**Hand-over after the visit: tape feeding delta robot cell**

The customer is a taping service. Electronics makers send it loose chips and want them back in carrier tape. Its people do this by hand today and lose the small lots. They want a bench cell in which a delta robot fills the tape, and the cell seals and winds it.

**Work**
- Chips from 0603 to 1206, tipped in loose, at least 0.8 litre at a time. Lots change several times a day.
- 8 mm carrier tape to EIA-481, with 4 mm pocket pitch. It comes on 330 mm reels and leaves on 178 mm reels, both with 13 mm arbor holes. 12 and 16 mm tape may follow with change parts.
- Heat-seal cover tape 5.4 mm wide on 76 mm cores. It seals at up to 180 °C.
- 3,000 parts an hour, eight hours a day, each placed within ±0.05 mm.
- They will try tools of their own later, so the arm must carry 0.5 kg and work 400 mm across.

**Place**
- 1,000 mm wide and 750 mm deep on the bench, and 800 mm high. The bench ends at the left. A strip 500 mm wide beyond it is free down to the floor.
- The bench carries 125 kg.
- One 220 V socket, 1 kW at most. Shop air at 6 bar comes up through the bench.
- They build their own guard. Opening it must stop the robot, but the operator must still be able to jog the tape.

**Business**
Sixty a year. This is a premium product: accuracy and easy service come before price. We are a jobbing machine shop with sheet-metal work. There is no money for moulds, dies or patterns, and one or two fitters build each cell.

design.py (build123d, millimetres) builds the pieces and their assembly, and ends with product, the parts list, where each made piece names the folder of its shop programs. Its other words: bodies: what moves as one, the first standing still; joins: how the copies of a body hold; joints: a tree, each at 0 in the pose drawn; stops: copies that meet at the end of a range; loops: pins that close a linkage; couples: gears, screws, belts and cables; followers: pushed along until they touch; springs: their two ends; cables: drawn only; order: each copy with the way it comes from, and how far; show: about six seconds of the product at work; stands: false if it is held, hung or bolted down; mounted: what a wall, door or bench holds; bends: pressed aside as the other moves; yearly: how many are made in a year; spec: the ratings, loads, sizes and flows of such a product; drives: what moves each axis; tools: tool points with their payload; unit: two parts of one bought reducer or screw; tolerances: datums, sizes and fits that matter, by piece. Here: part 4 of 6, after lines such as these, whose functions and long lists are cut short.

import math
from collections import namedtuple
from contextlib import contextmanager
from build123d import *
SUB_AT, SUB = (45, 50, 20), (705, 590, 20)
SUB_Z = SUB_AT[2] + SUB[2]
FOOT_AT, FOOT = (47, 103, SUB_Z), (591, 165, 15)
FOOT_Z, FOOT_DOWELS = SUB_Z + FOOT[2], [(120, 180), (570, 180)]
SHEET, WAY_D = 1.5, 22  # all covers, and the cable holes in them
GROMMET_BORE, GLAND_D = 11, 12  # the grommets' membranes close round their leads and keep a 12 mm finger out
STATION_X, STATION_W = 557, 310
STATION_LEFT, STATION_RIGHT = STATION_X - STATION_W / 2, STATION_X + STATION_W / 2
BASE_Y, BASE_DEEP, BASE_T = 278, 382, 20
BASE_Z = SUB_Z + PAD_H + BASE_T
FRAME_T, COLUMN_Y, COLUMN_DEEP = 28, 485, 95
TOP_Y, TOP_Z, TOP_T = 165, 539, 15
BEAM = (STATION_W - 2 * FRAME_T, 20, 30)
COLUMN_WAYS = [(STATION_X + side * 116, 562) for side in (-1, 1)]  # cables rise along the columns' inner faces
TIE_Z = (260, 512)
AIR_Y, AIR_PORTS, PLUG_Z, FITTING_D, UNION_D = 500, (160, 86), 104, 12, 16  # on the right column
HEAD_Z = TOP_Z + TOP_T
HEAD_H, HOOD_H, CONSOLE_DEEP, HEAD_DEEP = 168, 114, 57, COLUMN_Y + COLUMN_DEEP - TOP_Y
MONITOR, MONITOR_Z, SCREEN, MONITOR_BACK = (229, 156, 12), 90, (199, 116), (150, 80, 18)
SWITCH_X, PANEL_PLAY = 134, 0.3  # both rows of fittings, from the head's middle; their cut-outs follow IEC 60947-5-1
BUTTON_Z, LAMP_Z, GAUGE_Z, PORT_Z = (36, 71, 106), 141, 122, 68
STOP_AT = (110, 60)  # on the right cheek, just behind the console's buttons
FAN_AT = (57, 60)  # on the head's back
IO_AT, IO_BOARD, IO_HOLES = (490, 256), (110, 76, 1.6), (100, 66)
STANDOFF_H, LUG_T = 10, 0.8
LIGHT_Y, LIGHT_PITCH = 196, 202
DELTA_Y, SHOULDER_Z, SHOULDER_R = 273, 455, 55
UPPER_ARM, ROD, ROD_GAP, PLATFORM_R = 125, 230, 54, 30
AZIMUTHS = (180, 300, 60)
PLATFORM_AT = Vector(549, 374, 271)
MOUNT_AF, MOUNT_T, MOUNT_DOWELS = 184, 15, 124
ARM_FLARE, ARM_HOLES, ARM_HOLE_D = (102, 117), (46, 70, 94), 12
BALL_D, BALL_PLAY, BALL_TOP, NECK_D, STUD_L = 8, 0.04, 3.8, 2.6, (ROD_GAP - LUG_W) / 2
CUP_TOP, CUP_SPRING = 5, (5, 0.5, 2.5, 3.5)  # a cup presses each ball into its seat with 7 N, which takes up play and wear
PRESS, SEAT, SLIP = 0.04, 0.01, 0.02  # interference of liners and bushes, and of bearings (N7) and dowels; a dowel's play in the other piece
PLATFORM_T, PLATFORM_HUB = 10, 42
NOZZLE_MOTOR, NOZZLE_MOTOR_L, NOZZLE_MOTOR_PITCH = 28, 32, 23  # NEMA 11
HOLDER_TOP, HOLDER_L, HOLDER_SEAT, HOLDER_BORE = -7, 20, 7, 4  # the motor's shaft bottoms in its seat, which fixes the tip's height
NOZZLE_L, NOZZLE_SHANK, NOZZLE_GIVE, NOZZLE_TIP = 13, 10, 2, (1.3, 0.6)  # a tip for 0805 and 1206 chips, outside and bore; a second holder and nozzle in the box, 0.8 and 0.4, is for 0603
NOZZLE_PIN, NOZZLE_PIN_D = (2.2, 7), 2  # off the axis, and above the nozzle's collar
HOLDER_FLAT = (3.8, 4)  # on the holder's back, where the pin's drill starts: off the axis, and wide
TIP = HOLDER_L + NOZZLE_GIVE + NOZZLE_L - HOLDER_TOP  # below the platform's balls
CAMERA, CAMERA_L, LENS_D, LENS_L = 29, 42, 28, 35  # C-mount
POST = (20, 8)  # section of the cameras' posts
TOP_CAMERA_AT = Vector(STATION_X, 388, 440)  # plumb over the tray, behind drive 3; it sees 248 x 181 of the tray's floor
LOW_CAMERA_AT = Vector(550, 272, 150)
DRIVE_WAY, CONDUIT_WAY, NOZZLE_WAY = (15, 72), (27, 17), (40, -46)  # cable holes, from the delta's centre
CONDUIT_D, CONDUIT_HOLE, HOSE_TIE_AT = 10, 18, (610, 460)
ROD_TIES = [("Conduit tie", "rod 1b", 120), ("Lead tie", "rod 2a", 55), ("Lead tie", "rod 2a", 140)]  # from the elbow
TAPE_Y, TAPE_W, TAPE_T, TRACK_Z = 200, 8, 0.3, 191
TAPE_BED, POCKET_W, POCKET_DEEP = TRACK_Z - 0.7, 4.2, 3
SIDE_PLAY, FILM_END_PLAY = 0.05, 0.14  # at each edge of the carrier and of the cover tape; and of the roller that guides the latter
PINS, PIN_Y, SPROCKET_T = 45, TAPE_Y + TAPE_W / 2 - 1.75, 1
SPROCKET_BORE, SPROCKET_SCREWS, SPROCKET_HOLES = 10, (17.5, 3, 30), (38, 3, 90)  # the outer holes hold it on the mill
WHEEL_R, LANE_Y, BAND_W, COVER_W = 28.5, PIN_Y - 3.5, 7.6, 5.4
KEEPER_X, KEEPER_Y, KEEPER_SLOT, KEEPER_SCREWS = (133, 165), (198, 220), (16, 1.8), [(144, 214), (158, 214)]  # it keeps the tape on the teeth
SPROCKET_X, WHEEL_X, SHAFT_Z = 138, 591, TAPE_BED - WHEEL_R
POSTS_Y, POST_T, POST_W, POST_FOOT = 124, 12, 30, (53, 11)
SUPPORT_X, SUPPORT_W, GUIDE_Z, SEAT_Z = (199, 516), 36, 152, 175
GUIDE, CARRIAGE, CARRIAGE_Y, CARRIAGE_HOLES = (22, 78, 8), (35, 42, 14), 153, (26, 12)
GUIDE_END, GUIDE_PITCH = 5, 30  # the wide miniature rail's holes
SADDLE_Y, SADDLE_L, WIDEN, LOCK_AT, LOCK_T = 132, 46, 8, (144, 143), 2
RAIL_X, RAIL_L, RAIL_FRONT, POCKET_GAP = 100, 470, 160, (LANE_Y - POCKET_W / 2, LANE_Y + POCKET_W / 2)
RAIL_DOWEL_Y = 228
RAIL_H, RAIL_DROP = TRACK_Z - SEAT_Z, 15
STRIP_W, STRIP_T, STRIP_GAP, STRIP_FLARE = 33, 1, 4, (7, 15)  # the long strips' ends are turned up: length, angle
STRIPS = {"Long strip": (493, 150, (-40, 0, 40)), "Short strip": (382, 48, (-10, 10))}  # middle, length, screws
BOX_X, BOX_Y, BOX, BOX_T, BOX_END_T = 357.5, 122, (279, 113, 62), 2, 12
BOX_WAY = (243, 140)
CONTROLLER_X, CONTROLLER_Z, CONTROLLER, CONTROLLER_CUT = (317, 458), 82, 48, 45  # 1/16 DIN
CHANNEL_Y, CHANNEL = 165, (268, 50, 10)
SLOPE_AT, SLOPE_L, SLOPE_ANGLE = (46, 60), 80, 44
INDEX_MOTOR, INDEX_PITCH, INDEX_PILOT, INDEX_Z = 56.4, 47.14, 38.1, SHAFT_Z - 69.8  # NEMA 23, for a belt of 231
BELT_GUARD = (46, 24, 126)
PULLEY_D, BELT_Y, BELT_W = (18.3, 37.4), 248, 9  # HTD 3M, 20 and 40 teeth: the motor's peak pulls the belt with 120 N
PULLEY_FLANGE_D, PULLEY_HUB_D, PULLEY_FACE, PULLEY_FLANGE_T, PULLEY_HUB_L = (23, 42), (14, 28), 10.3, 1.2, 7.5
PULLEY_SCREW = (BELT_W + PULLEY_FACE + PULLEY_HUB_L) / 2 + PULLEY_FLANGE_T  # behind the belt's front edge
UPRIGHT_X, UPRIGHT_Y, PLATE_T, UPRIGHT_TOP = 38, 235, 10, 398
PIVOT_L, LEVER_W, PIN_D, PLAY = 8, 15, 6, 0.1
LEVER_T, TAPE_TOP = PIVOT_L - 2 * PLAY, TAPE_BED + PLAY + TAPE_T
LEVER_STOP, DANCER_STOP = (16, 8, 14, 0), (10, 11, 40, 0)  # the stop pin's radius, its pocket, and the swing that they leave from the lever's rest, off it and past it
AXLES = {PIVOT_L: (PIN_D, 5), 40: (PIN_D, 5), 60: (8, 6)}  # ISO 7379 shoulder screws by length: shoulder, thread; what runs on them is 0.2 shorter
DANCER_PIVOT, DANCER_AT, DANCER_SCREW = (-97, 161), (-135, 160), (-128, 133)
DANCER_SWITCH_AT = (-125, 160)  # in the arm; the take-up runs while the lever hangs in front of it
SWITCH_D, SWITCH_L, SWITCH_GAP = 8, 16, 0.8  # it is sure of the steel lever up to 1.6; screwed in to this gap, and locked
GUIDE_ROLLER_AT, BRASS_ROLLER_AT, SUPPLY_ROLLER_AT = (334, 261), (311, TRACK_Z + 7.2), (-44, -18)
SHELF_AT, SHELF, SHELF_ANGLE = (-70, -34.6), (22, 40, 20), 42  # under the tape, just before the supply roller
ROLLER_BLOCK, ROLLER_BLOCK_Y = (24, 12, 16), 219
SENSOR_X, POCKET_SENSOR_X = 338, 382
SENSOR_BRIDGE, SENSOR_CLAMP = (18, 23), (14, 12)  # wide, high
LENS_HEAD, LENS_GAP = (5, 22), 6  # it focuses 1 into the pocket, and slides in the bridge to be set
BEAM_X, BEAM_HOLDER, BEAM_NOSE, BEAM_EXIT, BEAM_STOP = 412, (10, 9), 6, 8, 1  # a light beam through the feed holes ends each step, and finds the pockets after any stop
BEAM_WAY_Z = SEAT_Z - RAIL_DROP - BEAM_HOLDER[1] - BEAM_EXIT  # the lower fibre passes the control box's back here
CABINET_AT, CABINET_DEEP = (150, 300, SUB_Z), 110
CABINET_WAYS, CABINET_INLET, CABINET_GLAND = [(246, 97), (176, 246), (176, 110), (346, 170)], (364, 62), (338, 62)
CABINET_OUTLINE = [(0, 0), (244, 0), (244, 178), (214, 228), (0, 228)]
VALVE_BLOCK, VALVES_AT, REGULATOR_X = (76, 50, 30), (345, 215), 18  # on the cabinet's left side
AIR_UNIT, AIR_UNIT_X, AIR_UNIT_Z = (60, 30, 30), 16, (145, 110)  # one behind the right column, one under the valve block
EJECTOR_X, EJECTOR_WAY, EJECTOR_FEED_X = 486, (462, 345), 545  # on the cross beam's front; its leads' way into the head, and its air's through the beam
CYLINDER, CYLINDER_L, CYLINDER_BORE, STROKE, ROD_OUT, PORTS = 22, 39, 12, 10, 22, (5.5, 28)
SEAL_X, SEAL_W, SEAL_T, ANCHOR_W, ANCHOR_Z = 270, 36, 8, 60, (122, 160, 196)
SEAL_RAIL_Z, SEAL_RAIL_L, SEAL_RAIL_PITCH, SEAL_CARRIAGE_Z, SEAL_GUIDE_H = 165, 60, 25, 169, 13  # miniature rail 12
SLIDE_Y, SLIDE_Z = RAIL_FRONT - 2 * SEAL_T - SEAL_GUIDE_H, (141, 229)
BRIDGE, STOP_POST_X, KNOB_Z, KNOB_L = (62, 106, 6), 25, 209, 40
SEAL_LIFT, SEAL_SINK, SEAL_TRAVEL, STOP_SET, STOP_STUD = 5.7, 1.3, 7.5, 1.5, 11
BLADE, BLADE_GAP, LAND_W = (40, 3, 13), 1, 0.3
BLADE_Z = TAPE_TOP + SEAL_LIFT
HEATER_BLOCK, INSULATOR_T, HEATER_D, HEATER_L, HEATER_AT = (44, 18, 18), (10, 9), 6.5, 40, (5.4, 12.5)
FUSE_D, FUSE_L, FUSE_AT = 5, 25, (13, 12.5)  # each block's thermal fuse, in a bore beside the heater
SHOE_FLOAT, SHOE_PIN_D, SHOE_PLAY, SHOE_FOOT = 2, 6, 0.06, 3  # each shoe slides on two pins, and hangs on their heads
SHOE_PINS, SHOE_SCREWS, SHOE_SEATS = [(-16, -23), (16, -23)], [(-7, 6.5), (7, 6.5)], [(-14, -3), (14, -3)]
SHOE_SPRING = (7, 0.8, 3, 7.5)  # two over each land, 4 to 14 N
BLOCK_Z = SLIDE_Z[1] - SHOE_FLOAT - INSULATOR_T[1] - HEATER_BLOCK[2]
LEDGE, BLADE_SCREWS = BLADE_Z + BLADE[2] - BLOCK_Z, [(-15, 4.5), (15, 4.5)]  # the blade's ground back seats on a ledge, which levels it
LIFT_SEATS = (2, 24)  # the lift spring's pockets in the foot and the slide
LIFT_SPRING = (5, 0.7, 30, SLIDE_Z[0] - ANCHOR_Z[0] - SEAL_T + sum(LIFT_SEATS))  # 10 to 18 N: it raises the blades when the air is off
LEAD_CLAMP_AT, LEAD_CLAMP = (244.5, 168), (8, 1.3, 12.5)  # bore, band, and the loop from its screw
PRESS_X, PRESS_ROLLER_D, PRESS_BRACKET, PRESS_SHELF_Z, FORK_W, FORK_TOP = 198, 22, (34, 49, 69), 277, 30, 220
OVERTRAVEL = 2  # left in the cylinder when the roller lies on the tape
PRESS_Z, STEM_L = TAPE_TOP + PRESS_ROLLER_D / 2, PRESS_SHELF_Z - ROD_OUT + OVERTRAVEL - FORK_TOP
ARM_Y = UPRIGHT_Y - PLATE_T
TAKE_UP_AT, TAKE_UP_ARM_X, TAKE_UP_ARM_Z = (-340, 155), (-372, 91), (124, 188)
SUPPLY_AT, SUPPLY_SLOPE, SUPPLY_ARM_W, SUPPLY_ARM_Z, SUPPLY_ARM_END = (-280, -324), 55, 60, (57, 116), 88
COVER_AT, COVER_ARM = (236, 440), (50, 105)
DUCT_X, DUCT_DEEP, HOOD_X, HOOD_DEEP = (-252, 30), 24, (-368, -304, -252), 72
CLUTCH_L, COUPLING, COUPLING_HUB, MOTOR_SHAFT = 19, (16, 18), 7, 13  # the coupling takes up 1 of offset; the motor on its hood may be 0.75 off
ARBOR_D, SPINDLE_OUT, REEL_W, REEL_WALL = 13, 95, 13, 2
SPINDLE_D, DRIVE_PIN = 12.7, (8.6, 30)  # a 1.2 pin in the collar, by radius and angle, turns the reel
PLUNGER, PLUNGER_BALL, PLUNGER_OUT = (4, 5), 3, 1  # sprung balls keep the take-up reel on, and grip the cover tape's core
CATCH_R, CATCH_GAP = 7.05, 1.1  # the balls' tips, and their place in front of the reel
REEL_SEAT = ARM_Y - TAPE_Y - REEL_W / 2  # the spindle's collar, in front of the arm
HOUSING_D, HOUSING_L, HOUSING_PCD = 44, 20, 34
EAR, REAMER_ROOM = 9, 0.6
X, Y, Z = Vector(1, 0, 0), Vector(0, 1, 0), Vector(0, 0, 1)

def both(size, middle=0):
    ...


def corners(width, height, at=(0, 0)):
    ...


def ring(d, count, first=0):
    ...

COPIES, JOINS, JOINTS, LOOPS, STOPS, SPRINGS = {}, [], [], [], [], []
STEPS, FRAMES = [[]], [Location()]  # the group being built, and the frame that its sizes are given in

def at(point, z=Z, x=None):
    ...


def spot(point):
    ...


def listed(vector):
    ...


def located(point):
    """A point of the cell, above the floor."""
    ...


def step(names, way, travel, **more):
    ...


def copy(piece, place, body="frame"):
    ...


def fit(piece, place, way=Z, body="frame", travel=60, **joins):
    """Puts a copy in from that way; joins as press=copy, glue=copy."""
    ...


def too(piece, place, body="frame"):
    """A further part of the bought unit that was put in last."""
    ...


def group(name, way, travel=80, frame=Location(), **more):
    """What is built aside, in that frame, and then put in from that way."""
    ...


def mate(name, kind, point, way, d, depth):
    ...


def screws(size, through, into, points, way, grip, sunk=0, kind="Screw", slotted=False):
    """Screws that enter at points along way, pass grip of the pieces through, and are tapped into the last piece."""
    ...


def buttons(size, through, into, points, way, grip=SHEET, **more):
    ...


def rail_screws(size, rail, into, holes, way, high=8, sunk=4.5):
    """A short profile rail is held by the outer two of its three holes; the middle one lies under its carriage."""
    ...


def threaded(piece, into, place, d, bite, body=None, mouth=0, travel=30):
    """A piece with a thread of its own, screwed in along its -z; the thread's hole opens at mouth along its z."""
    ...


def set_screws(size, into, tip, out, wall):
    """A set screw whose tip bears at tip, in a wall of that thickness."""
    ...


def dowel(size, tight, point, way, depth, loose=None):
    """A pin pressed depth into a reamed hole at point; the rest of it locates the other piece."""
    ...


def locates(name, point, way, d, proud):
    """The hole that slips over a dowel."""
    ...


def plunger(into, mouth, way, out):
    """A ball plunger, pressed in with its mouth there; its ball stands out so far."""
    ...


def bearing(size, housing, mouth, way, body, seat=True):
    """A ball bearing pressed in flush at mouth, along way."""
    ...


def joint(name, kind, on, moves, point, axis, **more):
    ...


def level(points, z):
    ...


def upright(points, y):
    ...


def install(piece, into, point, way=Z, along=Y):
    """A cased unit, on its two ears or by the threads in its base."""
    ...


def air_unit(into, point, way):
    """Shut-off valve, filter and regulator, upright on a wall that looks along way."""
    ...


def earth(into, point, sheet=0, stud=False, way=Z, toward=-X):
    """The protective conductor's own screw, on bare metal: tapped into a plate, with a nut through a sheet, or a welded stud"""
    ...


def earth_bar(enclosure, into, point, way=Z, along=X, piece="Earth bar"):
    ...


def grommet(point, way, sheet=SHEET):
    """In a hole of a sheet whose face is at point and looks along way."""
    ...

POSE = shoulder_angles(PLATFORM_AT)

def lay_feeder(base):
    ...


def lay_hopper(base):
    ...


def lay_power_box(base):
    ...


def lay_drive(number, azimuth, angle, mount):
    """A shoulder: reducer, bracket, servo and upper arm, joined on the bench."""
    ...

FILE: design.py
def lay_top():
    """The top plate, with the three drives and the camera hanging from it."""
    arms, centre = [], Vector(STATION_X, DELTA_Y, TOP_Z)
    with group("top", Z, path=[[0, 0, 10], [0, -40, 0], [0, 0, 220]]):
        top = fit("Top plate", (STATION_X, TOP_Y, TOP_Z))
        beam = fit("Cross beam", (STATION_X, COLUMN_Y, TOP_Z), -Z)
        screws("M6x20", top, beam, [(STATION_X + x, COLUMN_Y + BEAM[1] / 2, HEAD_Z) for x in (-90, 0, 90)], -Z, TOP_T, 6.5)
        install("Vacuum ejector", beam, (EJECTOR_X, COLUMN_Y, TOP_Z - BEAM[2] / 2), -Y, X)
        with group("drives", -Z):
            mount = fit("Delta mount", centre - Z * MOUNT_T)
            for azimuth in AZIMUTHS:
                fit("Cable bush", at(centre + Vector(*DRIVE_WAY, -MOUNT_T).rotate(Axis.Z, azimuth), -Z), -Z, travel=20, press=mount)
            for x, y in ring(MOUNT_DOWELS, 2):
                dowel("6x16", mount, centre + (x, y, 0), -Z, 8, top)
            for number, (azimuth, angle) in enumerate(zip(AZIMUTHS, POSE), 1):
                bracket, arm, elbow, tops = lay_drive(number, azimuth, angle, mount)
                screws("M5x20", mount, bracket, tops, -Z, MOUNT_T, 5.5)
                arms.append((arm, elbow))
        screws("M6x20", top, mount, [centre + (x, y, TOP_T) for x, y in ring(160, 6)], -Z, TOP_T, 6.5)
        with group("top camera", -Z, frame=Pos(TOP_CAMERA_AT)):
            post = fit("Camera post", (0, CAMERA / 2, 0))
            eye = fit("Top camera", at((0, 0, 0), -Z, X), -Y)
            screws("M3x10", post, eye, [(0, CAMERA / 2 + POST[1], z) for z in (10, 32)], -Y, POST[1], 3.5)
        screws("M4x20", top, post, [(x, TOP_CAMERA_AT.Y + CAMERA / 2 + POST[1] / 2, HEAD_Z) for x in both(11, TOP_CAMERA_AT.X)], -Z, TOP_T, 4.5)
    return top, arms


def lay_platform():
    with group("platform", -Y, 40, Pos(PLATFORM_AT)):
        top, bottom = PLATFORM_T / 2, -PLATFORM_T / 2
        platform = fit("Platform", (0, 0, 0), body="platform")
        motor = fit("Nozzle motor", (0, 0, top), body="platform")
        too("Nozzle shaft", (0, 0, top), "nozzle")
        screws("M2.5x10", platform, motor, level(corners(NOZZLE_MOTOR_PITCH, NOZZLE_MOTOR_PITCH), bottom), Z, PLATFORM_T, 3)
        with group("nozzle", -Z, 20):
            holder, collar = fit("Nozzle holder", (0, 0, HOLDER_TOP), body="nozzle"), NOZZLE_L - TIP
            nozzle = fit("Nozzle", (0, 0, collar), -Z, "nozzle tip", 15)
            across = Vector(NOZZLE_PIN[0], 0, collar + NOZZLE_PIN[1])
            mate(holder, "reamed", across + Y * HOLDER_FLAT[0], -Y, NOZZLE_PIN_D - SEAT, 10)
            pin = fit("Dowel 2x8", at(across - Y * 4, Y), Y, "nozzle", 12, press=holder)
            spring = fit("Nozzle spring", (0, 0, collar + NOZZLE_SHANK), body="nozzle", travel=15)
            SPRINGS.append({"copy": spring, "from": ["nozzle", located(spot((0, 0, HOLDER_TOP - HOLDER_SEAT)))], "to": ["nozzle tip", located(spot((0, 0, collar + NOZZLE_SHANK)))]})
        set_screws("M3x6", holder, (2, 0, HOLDER_TOP - HOLDER_SEAT / 2), X, 3)  # it frees holder and nozzle for a change of part; its end is the home flag
        sensor = fit("Home sensor", (16, 0, bottom), -Z, "platform")
        screws("M2.5x8", sensor, platform, [(16, -3.5, bottom - 3)], Z, 3)
        bracket = fit("Hose bracket", Location((-20.5, 0, top), (0, 0, 180)), -X, "platform")
        screws("M2.5x6", bracket, platform, [(-20.5, 0, top + SHEET)], -Z, SHEET)
        fit("Hose grommet", at((-29.5, 0, top + NOZZLE_MOTOR_L + 11), -X), -X, "platform", 6)
        joint("nozzle", "hinge", "platform", "nozzle", (0, 0, 0), Z, range=[-180, 180])
        joint("nozzle give", "slide", "nozzle", "nozzle tip", (0, 0, HOLDER_TOP - HOLDER_L), Z, range=[0, NOZZLE_GIVE])
        STOPS.extend([{"joint": "nozzle give", "at": 0, "between": [nozzle, pin]}, {"joint": "nozzle give", "at": NOZZLE_GIVE, "between": [nozzle, holder]}])
    return platform


def tie_on(piece, carrier, place):
    STEPS[-1].append({"put": [tie := copy(piece, place, COPIES[carrier].body)], "in_place": "tied"})
    JOINS.append([tie, carrier, "tie"])


def lay_rods(platform, arms):
    for number, (azimuth, (arm, elbow)) in enumerate(zip(AZIMUTHS, arms), 1):
        wrist = PLATFORM_AT + (X * PLATFORM_R).rotate(Axis.Z, azimuth)
        down = (wrist - elbow).normalized()
        for letter, way in (("a", 1), ("b", -1)):
            body, out = f"rod {number}{letter}", (Y * way).rotate(Axis.Z, azimuth)
            eye = (out - down * out.dot(down)).normalized()
            upper, lower = elbow + out * ROD_GAP / 2, wrist + out * ROD_GAP / 2
            with group(body, out, 9, **({"path": [listed(out * 26), [-260, 0, 0]]} if body == "rod 3a" else {})):
                tube = fit("Rod tube", at(upper, down), body=body)
                for ball, toward, owner in ((upper, down, arm), (lower, -down, platform)):
                    place = at(ball, eye, toward)
                    liner = fit("Ball liner", place, eye, body, 15, snap=fit("Rod socket", place, -toward, body, 30, glue=tube))
                    mate(owner, "tapped", ball - out * STUD_L, -out, 4, 8)
                    stud = copy("Ball stud", at(ball, out, Z), COPIES[owner].body)
                    step([stud], eye, 30, turn={"at": located(ball), "axis": listed(out.cross(eye).normalized()), "angle": round(out.get_angle(eye), 3)})
                    fit("Ball cup", place, eye, body, 15)
                    ends = [[body, located(ball + eye * z)] for z in (CUP_TOP, CUP_TOP + CUP_SPRING[3])]
                    SPRINGS.append({"copy": fit("Cup spring", place * Pos(0, 0, CUP_TOP), eye, body, 15), "from": ends[0], "to": ends[1]})
                    fit("Ball lid", place, eye, body, 15, snap=liner)
            for piece, _, along in (tie for tie in ROD_TIES if tie[1] == body):
                tie_on(piece, tube, at(upper + down * along, down, -eye))
            joint(f"elbow {number}{letter}", "ball", f"arm {number}", body, upper, out)
            if body == "rod 1a":
                joint("wrist 1a", "ball", body, "platform", lower, out)
            else:
                LOOPS.append({"between": [body, "platform"], "at": located(lower), "axis": listed(out), "type": "ball"})
        if number == 2:
            tie_on("Arm tie", arm, COPIES[arm].place * at((ARM_HOLES[-1], 0, 0), X, Y))


def panel_fitting(piece, point, way, d, along=X):
    """A fitting that goes through a panel from outside and takes a nut behind it."""
    name = fit(piece, at(point, way, along), way, travel=45)
    fit(f"Panel nut M{d}", at(Vector(point) - way * SHEET, -way, along), -way, travel=25)
    return name


def lay_head(top):
    cheeks = []
    for piece, x, inward in (("Left cheek", STATION_LEFT, X), ("Right cheek", STATION_RIGHT, -X)):
        with group(piece.lower(), Z):
            cheeks.append(fit(piece, at((x, TOP_Y, HEAD_Z), X, Y)))
            earth(cheeks[-1], Vector(x, 345, HEAD_Z + 70) + inward * SHEET, stud=True, way=inward, toward=Y)
    stop = (STATION_RIGHT, TOP_Y + STOP_AT[0], HEAD_Z + STOP_AT[1])
    mate(cheeks[1], "plain", stop, -X, 22 + PANEL_PLAY, SHEET)
    panel_fitting("Stop button", stop, X, 22, Y)
    for cheek, x in zip(cheeks, both(STATION_W - 40, STATION_X)):
        screws("M4x8", cheek, top, [(x, y, HEAD_Z + SHEET) for y in (240, 400, 475)], -Z, SHEET)
    handle = fit("Head handle", at((STATION_RIGHT, TOP_Y + 12, HEAD_Z + 142), X, Y), X)
    screws("M3x8", cheeks[1], handle, [(STATION_RIGHT - SHEET, TOP_Y + 12, z) for z in both(33, HEAD_Z + 142)], X, SHEET)
    for piece, x, y, along in [("Computer", 486, 470, Y), *[("Servo drive", 570 + 44 * k, 470, Y) for k in range(3)], ("Safety relay", 668, 250, Y), ("Contactor", 629, 240, Y), ("Feeder driver", 600, 365, X), ("Nozzle driver", 580, 325, X), ("Brake supply", 666, 342, Y)]:
        install(piece, top, (x, y, HEAD_Z), Z, along)
    earth(top, (528, 358, HEAD_Z))
    earth_bar("head", top, (498, 378, HEAD_Z), piece="Long earth bar")
    for point in level([*COLUMN_WAYS, EJECTOR_WAY], HEAD_Z):
        fit("Cable bush", point, travel=20, press=top)
    fit("Conduit gland", Vector(STATION_X, DELTA_Y, HEAD_Z) + Vector(*CONDUIT_WAY), travel=20, press=top)
    posts = corners(*IO_HOLES, IO_AT)
    standoffs = [threaded("Standoff", top, Pos(x, y, HEAD_Z), 3, 6) for x, y in posts]
    board = fit("IO board", (*IO_AT, HEAD_Z + STANDOFF_H))
    for standoff, point in zip(standoffs, level(posts, HEAD_Z + STANDOFF_H + IO_BOARD[2])):
        screws("M3x6", board, standoff, [point], -Z, IO_BOARD[2])
    with group("head front", -Y, frame=Pos(STATION_X, TOP_Y, HEAD_Z)):
        panel = fit("Head front", (0, 0, 0))
        earth(panel, (-58, SHEET, 28), stud=True, way=Y)
        monitor = fit("Monitor", at((0, 0, MONITOR_Z), -Y, X), -Y)
        JOINS.append([too("Screen", at((0, 0, MONITOR_Z), -Y, X)), monitor, "glue"])
        screws("M3x8", panel, monitor, upright(corners(200, 110, (0, MONITOR_Z)), SHEET), -Y, SHEET)
        place = at((-SWITCH_X, 0, GAUGE_Z), -Y, X)
        gauge = fit("Vacuum gauge", place, -Y)
        too("Gauge display", place)
        fit("Gauge clamp", place * Pos(0, 0, -SHEET - 4), Y, clamp=gauge)
        panel_fitting("USB port", (-SWITCH_X, 0, PORT_Z), -Y, 24)
        panel_fitting("Signal lamp", (SWITCH_X, 0, LAMP_Z), -Y, 22)
        for z in BUTTON_Z:
            panel_fitting("Push button", (SWITCH_X, 0, z), -Y, 16)
    screws("M3x12", top, panel, [(STATION_X + x, TOP_Y + 11, TOP_Z) for x in (-96, -8, 56)], Z, TOP_T, 6)
    with group("hood", Y, frame=Pos(STATION_X, TOP_Y, HEAD_Z)):
        hood = fit("Head hood", (0, 0, 0))
        earth(hood, (-30, HEAD_DEEP - SHEET, 72), stud=True, way=-Y)
        fan = fit("Fan", at((FAN_AT[0], HEAD_DEEP - SHEET, FAN_AT[1]), -Y, X), -Y, travel=30)
        buttons("M3x8", hood, fan, upright(corners(50, 50, FAN_AT), HEAD_DEEP), -Y)
    for cheek, x in zip(cheeks, both(STATION_W - 19, STATION_X)):
        buttons("M3x5", hood, cheek, [(x, y, HEAD_Z + HOOD_H) for y in (260, 550)], -Z)
        buttons("M3x5", hood, cheek, [(x, TOP_Y + HEAD_DEEP, HEAD_Z + HOOD_H / 2)], -Y)
        buttons("M3x5", panel, cheek, [(x, TOP_Y + CONSOLE_DEEP / 2, HEAD_Z + HEAD_H)], -Z)
    for x in both(LIGHT_PITCH, STATION_X):
        bar = fit("Light bar", (x, LIGHT_Y, TOP_Z), -Y)
        screws("M3x12", bar, top, [(k, LIGHT_Y, TOP_Z - 8) for k in both(26, x)], Z, 8)


def lay_station():
    with group("station", Z, 100):
        base, frames = fit("Station base", (STATION_X, BASE_Y, BASE_Z - BASE_T)), []
        for x in both(STATION_W - FRAME_T, STATION_X):
            frames.append(copy("Side frame", (x, COLUMN_Y, BASE_Z)))
            dowel("6x20", base, (x, COLUMN_Y + 42, BASE_Z), -Z, 10, frames[-1])
            step(frames[-1:], Z, 30)
            screws("M8x25", base, frames[-1], [(x, COLUMN_Y + y, BASE_Z - BASE_T) for y in (-70, -25, 70)], Z, BASE_T, 8.5)
        for piece, z, d in (*(("Air bulkhead", z, UNION_D) for z in AIR_PORTS), ("Signal plug", PLUG_Z, FITTING_D)):
            threaded(piece, frames[1], at((STATION_RIGHT, AIR_Y, z), X), d, FRAME_T, travel=40)
        air_unit(frames[1], (STATION_RIGHT - FRAME_T / 2, COLUMN_Y + COLUMN_DEEP, AIR_UNIT_Z[0]), Y)
        lay_feeder(base)
        fit("Loom tie", at((*HOSE_TIE_AT, BASE_Z + WAY_D / 2), X, Z), travel=20, glue=base)
        with group("bottom camera", -Y, frame=Pos(LOW_CAMERA_AT)):
            stand = fit("Camera stand", (0, CAMERA / 2, BASE_Z - LOW_CAMERA_AT.Z))
            eye = fit("Bottom camera", (0, 0, 0), -Y)
            screws("M3x10", stand, eye, [(0, CAMERA / 2 + POST[1], -z) for z in (10, 32)], -Y, POST[1], 3.5)
            set_screws("M3x4", fit("Ring light", (0, 0, LENS_L)), (LENS_D / 2, 0, LENS_L - 3), X, 2.5)
        screws("M4x25", base, stand, [(LOW_CAMERA_AT.X + x, LOW_CAMERA_AT.Y + CAMERA / 2 + POST[1] / 2, BASE_Z - BASE_T) for x in both(11)], Z, BASE_T, 4.5)
        lay_power_box(base)
        for frame, (x, y), way in zip(frames, COLUMN_WAYS, (X, -X)):
            for z in TIE_Z:
                fit("Loom tie", at((x, y, z), Z, way), way, travel=10, glue=frame)
        lay_hopper(base)
        pins = [(x, COLUMN_Y - 15, TOP_Z) for x in both(STATION_W - FRAME_T, STATION_X)]
        for frame, point in zip(frames, pins):
            dowel("6x16", frame, point, -Z, 8)
        top, arms = lay_top()
        for frame, (x, y, z) in zip(frames, pins):
            locates(top, (x, y, z), Z, 6, 8)
            screws("M8x20", top, frame, [(x, COLUMN_Y + y, HEAD_Z) for y in (-50, 20, 75)], -Z, TOP_T, 8.5)
        lay_head(top)
        lay_rods(lay_platform(), arms)
    return base


def lay_cabinet(sub):
    x, y, z = CABINET_AT
    width = CABINET_OUTLINE[1][0]
    with group("cabinet", Z):
        shell = fit("Cabinet", at(CABINET_AT, Y, -X))
        earth(shell, (x + 150, y + SHEET, z + 70), stud=True, way=Y)
        earth_bar("cabinet", shell, (x + 150, y + SHEET, z + 30), Y)
        air_unit(shell, (x, VALVES_AT[0], AIR_UNIT_Z[1]), -X)
        valves = fit("Valve block", at((x, *VALVES_AT), -X, -Y), -X)
        buttons("M3x6", shell, valves, [(x + SHEET, k, VALVES_AT[1]) for k in both(VALVE_BLOCK[0] - 2 * EAR, VALVES_AT[0])], -X)
    screws("M3x16", sub, shell, level(corners(190, 60, (x + width / 2, y + CABINET_DEEP / 2)), SUB_AT[2]), Z, SUB[2], 7)
    for way in upright(CABINET_WAYS, y):
        grommet(way, -Y)
    for piece, k in (("Pocket amplifier", 222), ("Height amplifier", 234), ("Hole amplifier", 170)):
        screws("M3x8", shell, fit(piece, (x + k, y, z + 150), -Y), [(x + k, y + SHEET, z + h) for h in (158, 176)], -Y, SHEET)
    return shell


def close_cabinet(shell):
    """The back carries the taping unit's electrics; its screws lie on the two sides that stay free."""
    x, y, z = CABINET_AT
    with group("cabinet back", -Z, frame=at((x, y + CABINET_DEEP, z), -Y, X)):
        back = fit("Cabinet back", (0, 0, 0))
        for piece, u, v, along in (("Taping controller", 74, 168, X), ("Index driver", 74, 92, X), ("Contactor", 74, 30, X), ("Power supply", 185, 120, Y)):
            install(piece, back, (u, v, SHEET), Z, along)
        earth(back, (165, 26, SHEET), SHEET)
        gland = (CABINET_GLAND[0] - x, CABINET_GLAND[1] - z, 0)
        mate(back, "plain", gland, Z, GLAND_D + PANEL_PLAY, SHEET)
        panel_fitting("Mains gland", gland, -Z, GLAND_D)
    grommet(*upright([CABINET_INLET], y + CABINET_DEEP), Y)
    buttons("M3x5", shell, back, [(x, y + CABINET_DEEP - 10, z + k) for k in (30, 150)], X)
    buttons("M3x5", shell, back, [(x + k, y + CABINET_DEEP - 10, z + CABINET_OUTLINE[-1][1]) for k in (40, 190)], -Z)


def shaft_post(foot, x, y, way, body):
    """A post whose face is at y, and whose bearing opens along way."""
    with group(f"post {x} {y}", -way, 30, Pos(x, y, FOOT_Z)):
        post = fit("Shaft post", Location((0, 0, 0), (0, 0, 90 - 90 * way.Y)))
        inner = bearing(688, post, way * POST_T + Z * (SHAFT_Z - FOOT_Z), -way, body)
    screws("M4x20", post, foot, [(k, y + way.Y * POST_T / 2, FOOT_Z + POST_FOOT[1]) for k in both(POST_FOOT[0] - 11, x)], -Z, POST_FOOT[1])
    return inner


def lay_tape_drive(foot, plate):
    centre, back = Vector(SPROCKET_X, UPRIGHT_Y, INDEX_Z), UPRIGHT_Y + PLATE_T
    motor = fit("Index motor", at(centre, Y, X), -Y)
    too("Index rotor", at(centre, Y, X), "index rotor")
    screws("M4x12", plate, motor, upright(corners(INDEX_PITCH, INDEX_PITCH, (SPROCKET_X, INDEX_Z)), back - 4.5), -Y, PLATE_T - 4.5, slotted=True)
    rear = bearing(688, plate, (SPROCKET_X, UPRIGHT_Y, SHAFT_Z), Y, "sprocket")
    with group("sprocket", -Z, frame=at((SPROCKET_X, POSTS_Y, SHAFT_Z), Y, X)):
        shaft, seat = fit("Sprocket shaft", (0, 0, 0), body="sprocket"), PIN_Y - POSTS_Y + SPROCKET_T / 2
        hub = fit("Sprocket hub", (0, 0, seat), body="sprocket", travel=80)
        set_screws("M4x6", hub, (0, 4.5, seat + 10.4), Y, 8)
        disc = fit("Sprocket", (0, 0, seat - SPROCKET_T), -Z, "sprocket", 100)
        buttons("M3x6", disc, hub, level(ring(*SPROCKET_SCREWS), seat - SPROCKET_T), Z, SPROCKET_T)
    JOINS.extend([inner, shaft, "press"] for inner in (rear, shaft_post(foot, SPROCKET_X, POSTS_Y, Y, "sprocket")))
    for (piece, z, flat, size, body), hub_d in zip((("Motor pulley", INDEX_Z, 2.7, "M3x4", "index rotor"), ("Shaft pulley", SHAFT_Z, 3.5, "M4x10", "sprocket")), PULLEY_HUB_D):
        wheel = fit(piece, at((SPROCKET_X, BELT_Y, z), Y, X), Y, body)
        set_screws(size, wheel, (SPROCKET_X, BELT_Y + PULLEY_SCREW, z - flat), -Z, hub_d / 2 - flat)
        joint(body, "hinge", "frame", body, (SPROCKET_X, UPRIGHT_Y, z), Y)
    STEPS[-1].append({"put": [copy("Index belt", (SPROCKET_X, BELT_Y, INDEX_Z))], "in_place": "wound"})
    guard = fit("Belt guard", (SPROCKET_X, back, FOOT_Z + 2), Y)
    buttons("M3x8", guard, plate, upright(corners(BELT_GUARD[0] + 16, 44, (SPROCKET_X, 152)), back + SHEET), -Y)
    rear = shaft_post(foot, WHEEL_X, UPRIGHT_Y, -Y, "end wheel")
    with group("end wheel", -Z, frame=at((WHEEL_X, POSTS_Y, SHAFT_Z), Y, X)):
        shaft = fit("Wheel shaft", (0, 0, 0), body="end wheel")
        wheel = fit("End wheel", (0, 0, TAPE_Y - POSTS_Y), body="end wheel", travel=100)
        set_screws("M4x6", wheel, (0, 4.5, TAPE_Y - POSTS_Y - 37), Y, 7.5)
    JOINS.extend([inner, shaft, "press"] for inner in (rear, shaft_post(foot, WHEEL_X, POSTS_Y, Y, "end wheel")))
    joint("end wheel", "hinge", "frame", "end wheel", (WHEEL_X, TAPE_Y, SHAFT_Z), Y)

def lay_control_box(foot):
    for x in (262, 388):
        install("Heater relay", foot, (x, 170, FOOT_Z))
    earth(foot, (284, 216, FOOT_Z), toward=X)
    earth_bar("control box", foot, (366, 216, FOOT_Z), piece="Long earth bar")
    ends, lid = [], FOOT_Z + BOX[2]
    for x, inward in zip(both(BOX[0] - BOX_END_T, BOX_X), (X, -X)):
        with group(f"box end {x:g}", Z, 60):
            ends.append((fit("Box end", (x, BOX_Y, FOOT_Z)), x))
            earth(ends[-1][0], Vector(x, BOX_Y + 92, FOOT_Z + 38) + inward * BOX_END_T / 2, way=inward, toward=-Z)
        screws("M4x16", foot, ends[-1][0], [(x, BOX_Y + y, SUB_Z) for y in (30, 83)], Z, FOOT[2], 7)
    with group("box front", -Y, 100):
        panel = fit("Box front", (BOX_X, BOX_Y, FOOT_Z))
        earth(panel, (BOX_X + 40, BOX_Y + BOX_T, FOOT_Z + 44), stud=True, way=Y)
        for x in CONTROLLER_X:
            place = at((x, BOX_Y, CONTROLLER_Z), -Y, X)
            case = fit("Temperature controller", place, -Y, travel=90)
            JOINS.append([too("Controller display", place), case, "glue"])
            fit("Controller clamp", place * Pos(0, 0, -BOX_T - 4), Y, travel=80, clamp=case)
    with group("box back", Y, 60):
        back = fit("Box back", (BOX_X, BOX_Y + BOX[1], FOOT_Z))
        earth(back, (BOX_X + 72, BOX_Y + BOX[1] - BOX_T, FOOT_Z + 35), stud=True, way=-Y)
        fit("Fibre grommet", at((BEAM_X, BOX_Y + BOX[1], BEAM_WAY_Z), Y), Y, travel=10)
    with group("box top", Z, 60):
        top = fit("Box top", (BOX_X, BOX_Y, lid - BOX_T))
        earth(top, (BOX_X + 40, BOX_Y + 84, lid - BOX_T), stud=True, way=-Z)
    for end, x in ends:
        buttons("M3x8", panel, end, [(x, BOX_Y, z) for z in both(43, FOOT_Z + 29)], Y, BOX_T)
        buttons("M3x8", back, end, [(x, BOX_Y + BOX[1], z) for z in both(43, FOOT_Z + 29)], -Y, BOX_T)
        buttons("M3x8", top, end, [(x, BOX_Y + y, lid) for y in (20, 102)], -Z, BOX_T)
    grommet((*BOX_WAY, lid), Z, BOX_T)
    grommet(*upright(CABINET_WAYS[:1], BOX_Y + BOX[1]), Y, BOX_T)
    channel = fit("Return channel", (BOX_X, CHANNEL_Y, lid))
    buttons("M3x5", channel, top, [(x, CHANNEL_Y + 14, lid + SHEET) for x in both(180, BOX_X)], -Z)


def air_cylinder(place, way, body, rod_body, outlets, drawn_in=0):
    cylinder = fit("Cylinder body", place, way, body)
    rod = too("Cylinder rod", place * Pos(0, 0, -drawn_in), rod_body)
    for z, outlet in zip(PORTS, outlets):
        threaded("Air elbow", cylinder, place * at((CYLINDER / 2, 0, z), X, outlet), 5, 3.5, travel=10)
    return cylinder, rod


def lay_shoe(body, bridge, way):
    """A heated blade on springs of its own, so that both seams get the same force whatever their heights."""
    length, width, _ = HEATER_BLOCK
    under = SLIDE_Z[1] - BLOCK_Z
    with group(body, -Z, frame=Location((SEAL_X, LANE_Y + way * (BLADE_GAP / 2 + BLADE[1]), BLOCK_Z), (0, 0, 90 + 90 * way))):
        heater = fit("Heater block", (0, 0, 0), body=body)
        blade = fit("Sealing blade", (0, 0, BLADE_Z - BLOCK_Z), Y, body)
        screws("M3x12", heater, blade, upright(BLADE_SCREWS, -width), Y, width, width - 9)
        for piece, d, inside, (y, z) in (("Cartridge heater", HEATER_D, HEATER_L, HEATER_AT), ("Thermal fuse", FUSE_D, FUSE_L, FUSE_AT)):
            mate(heater, "reamed", (-length / 2, -y, z), X, d, length)
            fit(piece, at((way * (length / 2 - inside), -y, z), X * way), X * way, body)
            set_screws("M3x6", heater, (0, -y, z - d / 2), -Z, z - d / 2)
        insulator = fit("Insulator", (0, 0, 0), body=body)
        screws("M3x16", insulator, heater, upright(SHOE_SCREWS, -width - INSULATOR_T[0]), Y, INSULATOR_T[0])
        pins = {fit("Shoe pin", (x, y, under), -Z, "sealer", 30): spot((x, y, under + BRIDGE[2])) for x, y in SHOE_PINS}
        for x, y in SHOE_SEATS:
            seat = (x, y, under - SHOE_SPRING[3])
            SPRINGS.append({"copy": fit("Shoe spring", seat, body="sealer", travel=15), "from": ["sealer", located(spot((x, y, under)))], "to": [body, located(spot(seat))]})
        joint(body, "slide", "sealer", body, (*SHOE_PINS[0], under / 2), Z, range=[0, SHOE_FLOAT])
    for pin, point in pins.items():
        buttons("M3x12", bridge, pin, [point], -Z, BRIDGE[2], slotted=True)
    STOPS.extend([{"joint": body, "at": 0, "between": [insulator, pin]}, {"joint": body, "at": SHOE_FLOAT, "between": [insulator, bridge]}])


def lay_sealer(rail):
    face = RAIL_FRONT - SEAL_T
    anchor = copy("Sealer anchor", (SEAL_X, RAIL_FRONT, ANCHOR_Z[0]), "front rail")
    for x in both(28, SEAL_X):
        dowel("3x8", rail, (x, RAIL_FRONT, SEAT_Z), Y, 4, anchor)
    step([anchor], -Y, 20)
    screws("M3x12", anchor, rail, [(x, face, z) for x in both(48, SEAL_X) for z in (166, 175, 184)], Y, SEAL_T, 3.4)
    guide = fit("Seal guide", at((SEAL_X, face, SEAL_RAIL_Z), -Y, X), -Y, "front rail")
    carriage = too("Seal carriage", at((SEAL_X, face, SEAL_CARRIAGE_Z), -Y, X), "sealer")
    rail_screws("M3x8", guide, anchor, [(SEAL_X, face - 8, SEAL_RAIL_Z + k * SEAL_RAIL_PITCH) for k in (-1, 0, 1)], Y)
    slide = fit("Sealer slide", (SEAL_X, SLIDE_Y, SLIDE_Z[0]), -Y, "sealer")
    screws("M3x8", slide, carriage, upright(corners(20, 15, (SEAL_X, SEAL_CARRIAGE_Z)), SLIDE_Y), Y, SEAL_T, 3.4)
    nut = fit("Knob nut", (SEAL_X, SLIDE_Y + SEAL_T, KNOB_Z), Z, "sealer")
    screws("M3x10", slide, nut, [(x, SLIDE_Y, KNOB_Z) for x in both(24, SEAL_X)], Y, SEAL_T, 3.4)
    rod_end = Vector(SEAL_X, SLIDE_Y - CYLINDER / 2, ANCHOR_Z[0] + SEAL_T)
    rear = rod_end + Z * (ROD_OUT + CYLINDER_L)
    cylinder, rod = air_cylinder(at(rear, -Z, -X), -Y, "sealer", "front rail", (-Y, Z))
    screws("M3x25", cylinder, slide, [rear + (8, -CYLINDER / 2, -z) for z in (4, 21)], Y, CYLINDER, 3)
    seat = Vector(SEAL_X, SLIDE_Y + SEAL_T / 2, ANCHOR_Z[0] + SEAL_T - LIFT_SEATS[0])
    SPRINGS.append({"copy": fit("Lift spring", seat, -Z, "front rail", 40), "from": ["front rail", located(seat)], "to": ["sealer", located(seat + Z * LIFT_SPRING[3])]})
    foot = fit("Sealer foot", (SEAL_X, face, ANCHOR_Z[0]), -Z, "front rail", 20)
    mate(foot, "plain", seat + Z * LIFT_SEATS[0], -Z, LIFT_SPRING[0] + 0.5, LIFT_SEATS[0])
    mate(slide, "plain", (seat.X, seat.Y, SLIDE_Z[0]), Z, LIFT_SPRING[0] + 0.5, LIFT_SEATS[1])
    screws("M4x12", anchor, foot, [(x, RAIL_FRONT, ANCHOR_Z[0] + SEAL_T / 2) for x in both(22, SEAL_X)], -Y, SEAL_T)
    screws("M3x10", foot, rod, [rod_end - Z * SEAL_T], Z, SEAL_T, 3.4)
    joint("seal", "slide", "front rail", "sealer", (SEAL_X, face, SEAL_CARRIAGE_Z), -Z, range=[0, SEAL_TRAVEL])
    with group("bridge", Z):
        bridge, top = fit("Sealer bridge", (SEAL_X, SLIDE_Y, SLIDE_Z[1]), body="sealer"), SLIDE_Z[1] + BRIDGE[2]
        for x in both(2 * STOP_POST_X, SEAL_X):
            mate(bridge, "tapped", (x, face + 2, top), -Z, 4, BRIDGE[2])
            post = fit("Stop post", (x, face + 2, SLIDE_Z[1]), -Z, "sealer")
            fit("Nut M4", (x, face + 2, top), body="sealer", travel=12)
        clamp = fit("Lead clamp", (*LEAD_CLAMP_AT, SLIDE_Z[1]), -Z, "sealer", 15)
        buttons("M3x6", clamp, bridge, [(*LEAD_CLAMP_AT, SLIDE_Z[1] - LEAD_CLAMP[1])], Z, LEAD_CLAMP[1])
        lay_shoe("front shoe", bridge, -1)
        lay_shoe("rear shoe", bridge, 1)
    screws("M4x12", bridge, slide, [(x, SLIDE_Y + SEAL_T / 2, top) for x in both(20, SEAL_X)], -Z, BRIDGE[2])
    tip = LANE_Y - BLADE_GAP / 2 - BLADE[1] - HEATER_BLOCK[1] - INSULATOR_T[0] - 2 * PLAY  # backed off, once it has set the front shoe
    threaded("Blade knob", nut, at((SEAL_X, tip, KNOB_Z), -Y), 4, SEAL_T, mouth=tip - SLIDE_Y - SEAL_T, travel=60)
    STOPS.extend([{"joint": "seal", "at": 0, "between": [rod, cylinder]}, {"joint": "seal", "at": SEAL_TRAVEL, "between": [post, anchor]}])


def lay_rails(supports):
    pins = [(x, RAIL_DOWEL_Y, SEAT_Z) for x in SUPPORT_X]
    for support, point in zip(supports, pins):
        dowel("4x10", support, point, -Z, 5)
    with group("rear rail", Z, 60):
        rear = fit("Rear rail", (RAIL_X, POCKET_GAP[1], SEAT_Z))
        for point in pins:
            locates(rear, point, Z, 4, 5)
        for z, way in ((TRACK_Z, Z), (SEAT_Z - RAIL_DROP, -Z)):
            place, high = at((BEAM_X, PIN_Y, z), way, X * way.Z), BEAM_HOLDER[1]
            holder = fit("Beam holder", place, way, travel=20)
            screws("M3x12", holder, rear, [Vector(BEAM_X, y, z) + way * high for y in (216, 226)], -way, high, 3.4)
            threaded("Beam head", holder, place * Pos(0, 0, high), 4, BEAM_NOSE)
    saddles, seat = [], GUIDE_Z + CARRIAGE[2]
    stand = fit("Roller block", (BRASS_ROLLER_AT[0], ROLLER_BLOCK_Y, TRACK_Z), travel=20)
    screws("M3x20", stand, rear, [(x, ROLLER_BLOCK_Y + ROLLER_BLOCK[1] / 2, TRACK_Z + ROLLER_BLOCK[2]) for x in both(15, BRASS_ROLLER_AT[0])], -Z, ROLLER_BLOCK[2], 3.4)
    for support, x, way in zip(supports, SUPPORT_X, (-1, 1)):
        screws("M4x20", rear, support, [(k, 220, TRACK_Z) for k in both(18, x)], -Z, RAIL_H, 4.5)
        with group(f"width guide {x}", -Y, 100, Pos(x, CARRIAGE_Y, GUIDE_Z)):
            guide, carriage = fit("Width guide", (0, POSTS_Y - CARRIAGE_Y, 0)), too("Width carriage", (0, 0, 0), "front rail")
            seals = {end: too("Carriage seal", (0, end * (CARRIAGE[1] - 3) / 2, 0), "front rail") for end in (-1, 1)}
            for end, seal in seals.items():
                screws("M2.5x6", seal, carriage, [(k, end * CARRIAGE[1] / 2, 10.5) for k in both(27)], Y * -end, 3)
        rail_screws("M3x10", guide, support, [(x, POSTS_Y + GUIDE_END + k * GUIDE_PITCH, GUIDE_Z + GUIDE[2]) for k in range(3)], -Z)
        saddles.append(fit("Saddle", (x, SADDLE_Y, seat), body="front rail"))
        screws("M3x10", saddles[-1], carriage, level(corners(*CARRIAGE_HOLES, (x, CARRIAGE_Y)), SEAT_Z), -Z, SEAT_Z - seat, 3.4)
        face = x + way * (SUPPORT_W / 2 + LOCK_T)
        lock = fit("Lock plate", (face - LOCK_T * (way > 0), *LOCK_AT), X * way, "front rail", 10)
        buttons("M3x6", lock, saddles[-1], [(face, y, (seat + SEAT_Z) / 2 - 0.5) for y in (138, CARRIAGE_Y)], X * -way, LOCK_T)
        screw, = screws("M4x10", lock, support, [(face, *LOCK_AT)], X * -way, LOCK_T, slotted=True)
    with group("front rail", Z, path=[[0, 0, 5], [0, -5, 0], [0, 0, 100]]):
        rail = fit("Front rail", (RAIL_X, RAIL_FRONT, SEAT_Z), body="front rail")
        lay_sealer(rail)
    for saddle, x in zip(saddles, SUPPORT_X):
        screws("M4x16", rail, saddle, [(k, 170, TRACK_Z) for k in both(18, x)], -Z, RAIL_H, 6)
    joint("track width", "slide", "frame", "front rail", (SUPPORT_X[1], CARRIAGE_Y, GUIDE_Z), -Y, range=[0, WIDEN], holds_by=[screw, lock])
    STOPS.extend({"joint": "track width", "at": end, "between": [screw, lock]} for end in (0, WIDEN))
    for piece, (x, _, holes) in STRIPS.items():
        for owner, way in ((rail, -1), (rear, 1)):
            strip = fit(piece, Location((x, LANE_Y, TRACK_Z), (0, 0, 90 + 90 * way)), body=COPIES[owner].body, travel=20)
            buttons("M3x6", strip, owner, [(x + k, LANE_Y + way * 29, TRACK_Z + STRIP_T) for k in holes], -Z, STRIP_T)
    keeper = fit("Tape keeper", (SPROCKET_X, PIN_Y, TRACK_Z), travel=20)
    buttons("M3x6", keeper, rear, level(KEEPER_SCREWS, TRACK_Z + STRIP_T), -Z, STRIP_T)
    clamp, top = fit("Sensor clamp", (POCKET_SENSOR_X, TAPE_Y, TRACK_Z + STRIP_T), travel=30), TRACK_Z + STRIP_T + SENSOR_CLAMP[1]
    screws("M3x20", [clamp, strip], rear, [(POCKET_SENSOR_X, y, top) for y in (216, 226)], -Z, top - TRACK_Z)
    threaded("Fibre head", clamp, Pos(POCKET_SENSOR_X, LANE_Y, top), 4, 9)
    bridge, top, r = fit("Sensor bridge", (SENSOR_X, TAPE_Y, TRACK_Z), travel=30), TRACK_Z + SENSOR_BRIDGE[1], (LENS_HEAD[0] - SLIP) / 2
    screws("M3x20", bridge, rear, [(SENSOR_X, y, top) for y in (219, 229)], -Z, SENSOR_BRIDGE[1], 9)
    mate(bridge, "reamed", (SENSOR_X, LANE_Y, top), -Z, LENS_HEAD[0], 12)
    fit("Lens head", (SENSOR_X, LANE_Y, TAPE_TOP + LENS_GAP), travel=30)
    wall = SENSOR_BRIDGE[0] / 2 - r
    threaded("Screw M3x8", bridge, at((SENSOR_X + r + 8, LANE_Y, top - 5), X), 3, wall, mouth=wall - 8, travel=10)  # it clamps the head at its height
    lay_roller("Brass roller", "brass roller", stand, (BRASS_ROLLER_AT[0], ROLLER_BLOCK_Y, BRASS_ROLLER_AT[1]), 40, FILM_END_PLAY / 2)


def lay_roller(piece, body, carrier, point, length, gap=PLAY):
    """A roller on its shoulder screw, which stands out of the carrier toward the operator."""
    with group(body, -Y, length + 20):
        fit(piece, at(Vector(point) - Y * gap, -Y), body=body)
        d, size = AXLES[length]
        threaded(f"Shoulder screw {d}x{length}", carrier, at(point, -Y), size, 7, travel=length + 10)
    joint(body, "hinge", COPIES[carrier].body, body, Vector(point) - Y * length / 2, Y)


def lay_lever(name, plate, y, pivot, end, axis, piece, length, spring=None, stop=LEVER_STOP, bed=None):
    """A lever that rests against its stop pin, or with its roller on the tape in that bed; a positive turn about axis lifts it off."""
    body, centre, face = name.lower(), Vector(pivot[0], y, pivot[1]), y - PLAY - LEVER_T
    radius, pocket_d, swing, spare = stop
    pocket = (Vector(end[0], y, end[1]) - centre).normalized() * radius
    pin = dowel("4x10", plate, centre + pocket.rotate(Axis((0, 0, 0), axis), (swing - spare) / 2), Y, 6)
    with group(body, -Y, path=[listed(axis.cross(pocket).normalized()), [0, -100, 0]]):
        arm = fit(name, centre - Y * PLAY, body=body)
        mate(arm, "plain", centre + pocket - Y * PLAY, -Y, pocket_d, 5)
        lay_roller(piece, piece.lower(), arm, (end[0], face, end[1]), length)
    threaded(f"Shoulder screw 6x{PIVOT_L}", plate, at(centre, -Y), 5, 7)
    low = round(math.degrees((TAPE_BED - TAPE_TOP) / (end[0] - pivot[0])), 2) if bed else 0
    joint(body, "hinge", "frame", body, centre - Y * LEVER_T / 2, axis, range=[low, swing])
    STOPS.extend([{"joint": body, "at": low, "between": [f"{piece}-1", bed] if bed else [arm, pin]}, {"joint": body, "at": swing, "between": [arm, pin]}])
    if spring:
        piece, tail, post = spring
        tail, post = (Vector(u, face - 4, v) for u, v in (tail, post))
        threaded("Short spring post", arm, at(tail + Y * 4, -Y), 3, 6)
        threaded("Long spring post", plate, at((post.X, y, post.Z), -Y), 3, 6)
        SPRINGS.append({"copy": fit(piece, at(tail + (post - tail).normalized() * 2.5, post - tail), -Y, travel=20), "from": ["frame", located(post)], "to": [body, located(tail)]})


def lay_press(plate):
    with group("press unit", -Y, path=[[0, 0, 2], [0, -100, 0]]):
        bracket = fit("Press bracket", (PRESS_X, UPRIGHT_Y, PRESS_SHELF_Z))
        cylinder, rod = air_cylinder(at((PRESS_X, TAPE_Y, PRESS_SHELF_Z + CYLINDER_L), -Z, X), Z, "frame", "press", (-Z, -Y), OVERTRAVEL)
        screws("M3x12", bracket, cylinder, [(PRESS_X + k, TAPE_Y + k, PRESS_SHELF_Z - SEAL_T) for k in both(15)], Z, SEAL_T)
        mate(rod, "tapped", (PRESS_X, TAPE_Y, FORK_TOP + STEM_L), Z, 3, 6)
        fit("Press stem", (PRESS_X, TAPE_Y, FORK_TOP), -Z, "press")
        fork = fit("Press fork", (PRESS_X, TAPE_Y + 14, PRESS_Z), -Z, "press")
        mate(fork, "tapped", (PRESS_X, TAPE_Y, FORK_TOP), -Z, 4, 6)
        lay_roller("Press roller", "press roller", fork, (PRESS_X, TAPE_Y + 14, PRESS_Z), 40)
    screws("M4x10", bracket, plate, upright(corners(21, 22, (PRESS_X, 238)), UPRIGHT_Y - SEAL_T), Y, SEAL_T, 4.5)
    ends = [-PLAY - TAPE_T, STROKE - OVERTRAVEL]
    joint("press", "slide", "frame", "press", (PRESS_X, TAPE_Y, PRESS_SHELF_Z), Z, range=ends)
    STOPS.extend([{"joint": "press", "at": ends[0], "between": ["Press roller-1", "Rear rail-1"]}, {"joint": "press", "at": ends[1], "between": [rod, cylinder]}])


def reel_frame(centre):
    return at((centre[0], ARM_Y, centre[1]), -Y, X)


def drive_pin():
    return (X * DRIVE_PIN[0]).rotate(Axis.Z, DRIVE_PIN[1])


def lay_spindle(piece, body, tail="Spindle collar"):
    """An arm with its spindle in two ball bearings; a spring plunger brakes those that pay out."""
    arm = fit(piece, at((0, 0, 0), Y, X))
    with group(f"{body} housing", -Z, 30):
        housing = fit("Spindle housing", at((0, 0, -PLATE_T), -Z, X))
        near = bearing(6801, housing, (0, 0, -PLATE_T), -Z, body, False)
    screws("M4x20", housing, arm, level(ring(HOUSING_PCD, 3, 90), -PLATE_T - HOUSING_L), Z, HOUSING_L, 6.5)
    spindle = fit("Reel spindle", (0, 0, 0), body=body, press=near)  # k5; a tube through the empty far seat backs the inner ring
    JOINS.append([bearing(6801, housing, (0, 0, -PLATE_T - HOUSING_L), Z, body, False), spindle, "press"])  # a flat sleeve presses both rings at once
    mate(spindle, "plain", drive_pin() + Z * REEL_SEAT, -Z, 1.25, 4)
    fit("Dowel 1.2x8", drive_pin() + Z * (REEL_SEAT - 4), body=body, travel=10, glue=spindle)  # retaining compound
    set_screws("M4x6", fit(tail, at((0, 0, -PLATE_T - HOUSING_L), -Z, X), -Z, body, 20), (0, 5.5, -PLATE_T - HOUSING_L - 5), Y, 6.5)
    held = {}
    if tail == "Spindle collar":
        held["holds_by"] = [threaded("Drag plunger", housing, at((0, -HOUSING_D / 2, -PLATE_T - HOUSING_L / 2), -Y), 6, 12), spindle]
    joint(body, "hinge", "frame", body, (0, 0, 0), Z, **held)
    return arm, spindle


def lay_reel_arms(plate):
    with group("take-up arm", -Y, 120):
        with group("take-up spindle", Z, frame=reel_frame(TAKE_UP_AT)):
            arm, spindle = lay_spindle("Take up arm", "take-up", "Slip clutch")
            catch = Z * (REEL_SEAT + REEL_W + CATCH_GAP)
            mate(spindle, "reamed", catch + X * SPINDLE_D / 2, -X, PLUNGER[0] - SEAT, SPINDLE_D)
            balls = {plunger(spindle, catch + way * (CATCH_R - PLUNGER_OUT), way, PLUNGER_OUT): listed(way * (SPINDLE_D / 2 - CATCH_R)) for way in (-X, X)}
        switch = Vector(DANCER_SWITCH_AT[0], ARM_Y, DANCER_SWITCH_AT[1])
        mate(arm, "tapped", switch, Y, SWITCH_D, PLATE_T)
        fit("Dancer switch", at(switch + Y * (SWITCH_GAP - PLAY), -Y, X), Y, travel=15)
        fit("Switch nut", at(switch + Y * PLATE_T, Y), Y, travel=15)
        screws("M5x8", [], arm, upright([DANCER_SCREW], ARM_Y), Y, 0)
        face = Vector(TAKE_UP_AT[0], ARM_Y + HOOD_DEEP + SHEET, TAKE_UP_AT[1])
        end, wall = face - Y * (MOTOR_SHAFT - COUPLING_HUB), COUPLING[0] / 2 - 2.5
        coupling = fit("Shaft coupling", at(end, -Y, X), Y, "take-up", 20)
        set_screws("M3x4", coupling, end - (2.5, COUPLING[1] - COUPLING_HUB / 2, 0), -X, wall)
        with group("take-up motor", Y):
            hood = fit("Motor hood", (HOOD_X[0], ARM_Y, TAKE_UP_ARM_Z[0]))
            motor = fit("Take up motor", at(face, -Y, X), Y)
            too("Take up shaft", at(face, -Y, X), "take-up")
            buttons("M3x6", hood, motor, [face + (x, -SHEET, z) for x, z in ring(32, 3, 90)], Y)
        set_screws("M3x4", coupling, end - (2.5, COUPLING_HUB / 2, 0), -X, wall)  # through the hood's open end
        duct = fit("Arm duct", (DUCT_X[0], ARM_Y, TAKE_UP_ARM_Z[0]), Y)
        for cover, xs in ((hood, (-308, -283)), (duct, (-206, -62))):
            for z, way in zip(TAKE_UP_ARM_Z, (Z, -Z)):
                buttons("M3x8", cover, arm, [Vector(x, ARM_Y + PLATE_T / 2, z) - way * SHEET for x in xs], way)
        lay_lever("Dancer lever", arm, ARM_Y, DANCER_PIVOT, DANCER_AT, Y, "Dancer roller", 60, stop=DANCER_STOP)
    screws("M5x12", arm, plate, upright(corners(31, 42, (63.5, 154.5)), ARM_Y), Y, PLATE_T, 5.5)
    with group("supply arm", -Y, 120):
        with group("supply spindle", Z, frame=reel_frame(SUPPLY_AT)):
            arm, _ = lay_spindle("Supply arm", "supply reel")
        lay_roller("Supply roller", "supply roller", arm, (SUPPLY_ROLLER_AT[0], ARM_Y, SUPPLY_ROLLER_AT[1]), 60)
        place = Location((SHELF_AT[0], ARM_Y, SHELF_AT[1]), (0, -SHELF_ANGLE, 0))
        buttons("M3x8", fit("Tape shelf", place, -Y), arm, [(place * Pos(x, -SHEET, -10)).position for x in both(12)], Y)
        way, start = X.rotate(Axis.Y, SUPPLY_SLOPE), Vector(-236, ARM_Y, -243)
        strip = fit("Sensor strip", at(start, Z.rotate(Axis.Y, SUPPLY_SLOPE), way), -Y)
        buttons("M3x8", strip, arm, [start + way * k - Y * BOX_T for k in (0, 20)], Y, BOX_T)
        sensor = fit("Tape end sensor", at(start + way * 90 - Y * BOX_T, Z.rotate(Axis.Y, SUPPLY_SLOPE), way), -Y)
        buttons("M3x8", strip, sensor, [start + way * k for k in (86, 94)], -Y, BOX_T)
    screws("M5x12", arm, plate, upright([(48, 104), (79, 104), (79, 66)], ARM_Y), Y, PLATE_T, 5.5)
    with group("tape slope", -X, frame=Location((SLOPE_AT[0], CHANNEL_Y, SLOPE_AT[1]), (0, -SLOPE_ANGLE, 0)), path=[[0, -15, 0], [-100, 0, 0]]):
        slope, points = fit("Tape slope", (0, 0, 0)), [spot((x, ARM_Y - CHANNEL_Y - SHEET, -10)) for x in (26, 40)]
    buttons("M3x8", slope, arm, points, Y)
    with group("cover arm", Z, 80, reel_frame(COVER_AT)):
        arm, _ = lay_spindle("Cover arm", "cover reel")
    screws("M5x12", arm, plate, upright(corners(28, 18, (COVER_AT[0], 379)), ARM_Y), Y, PLATE_T, 5.5)
    return balls
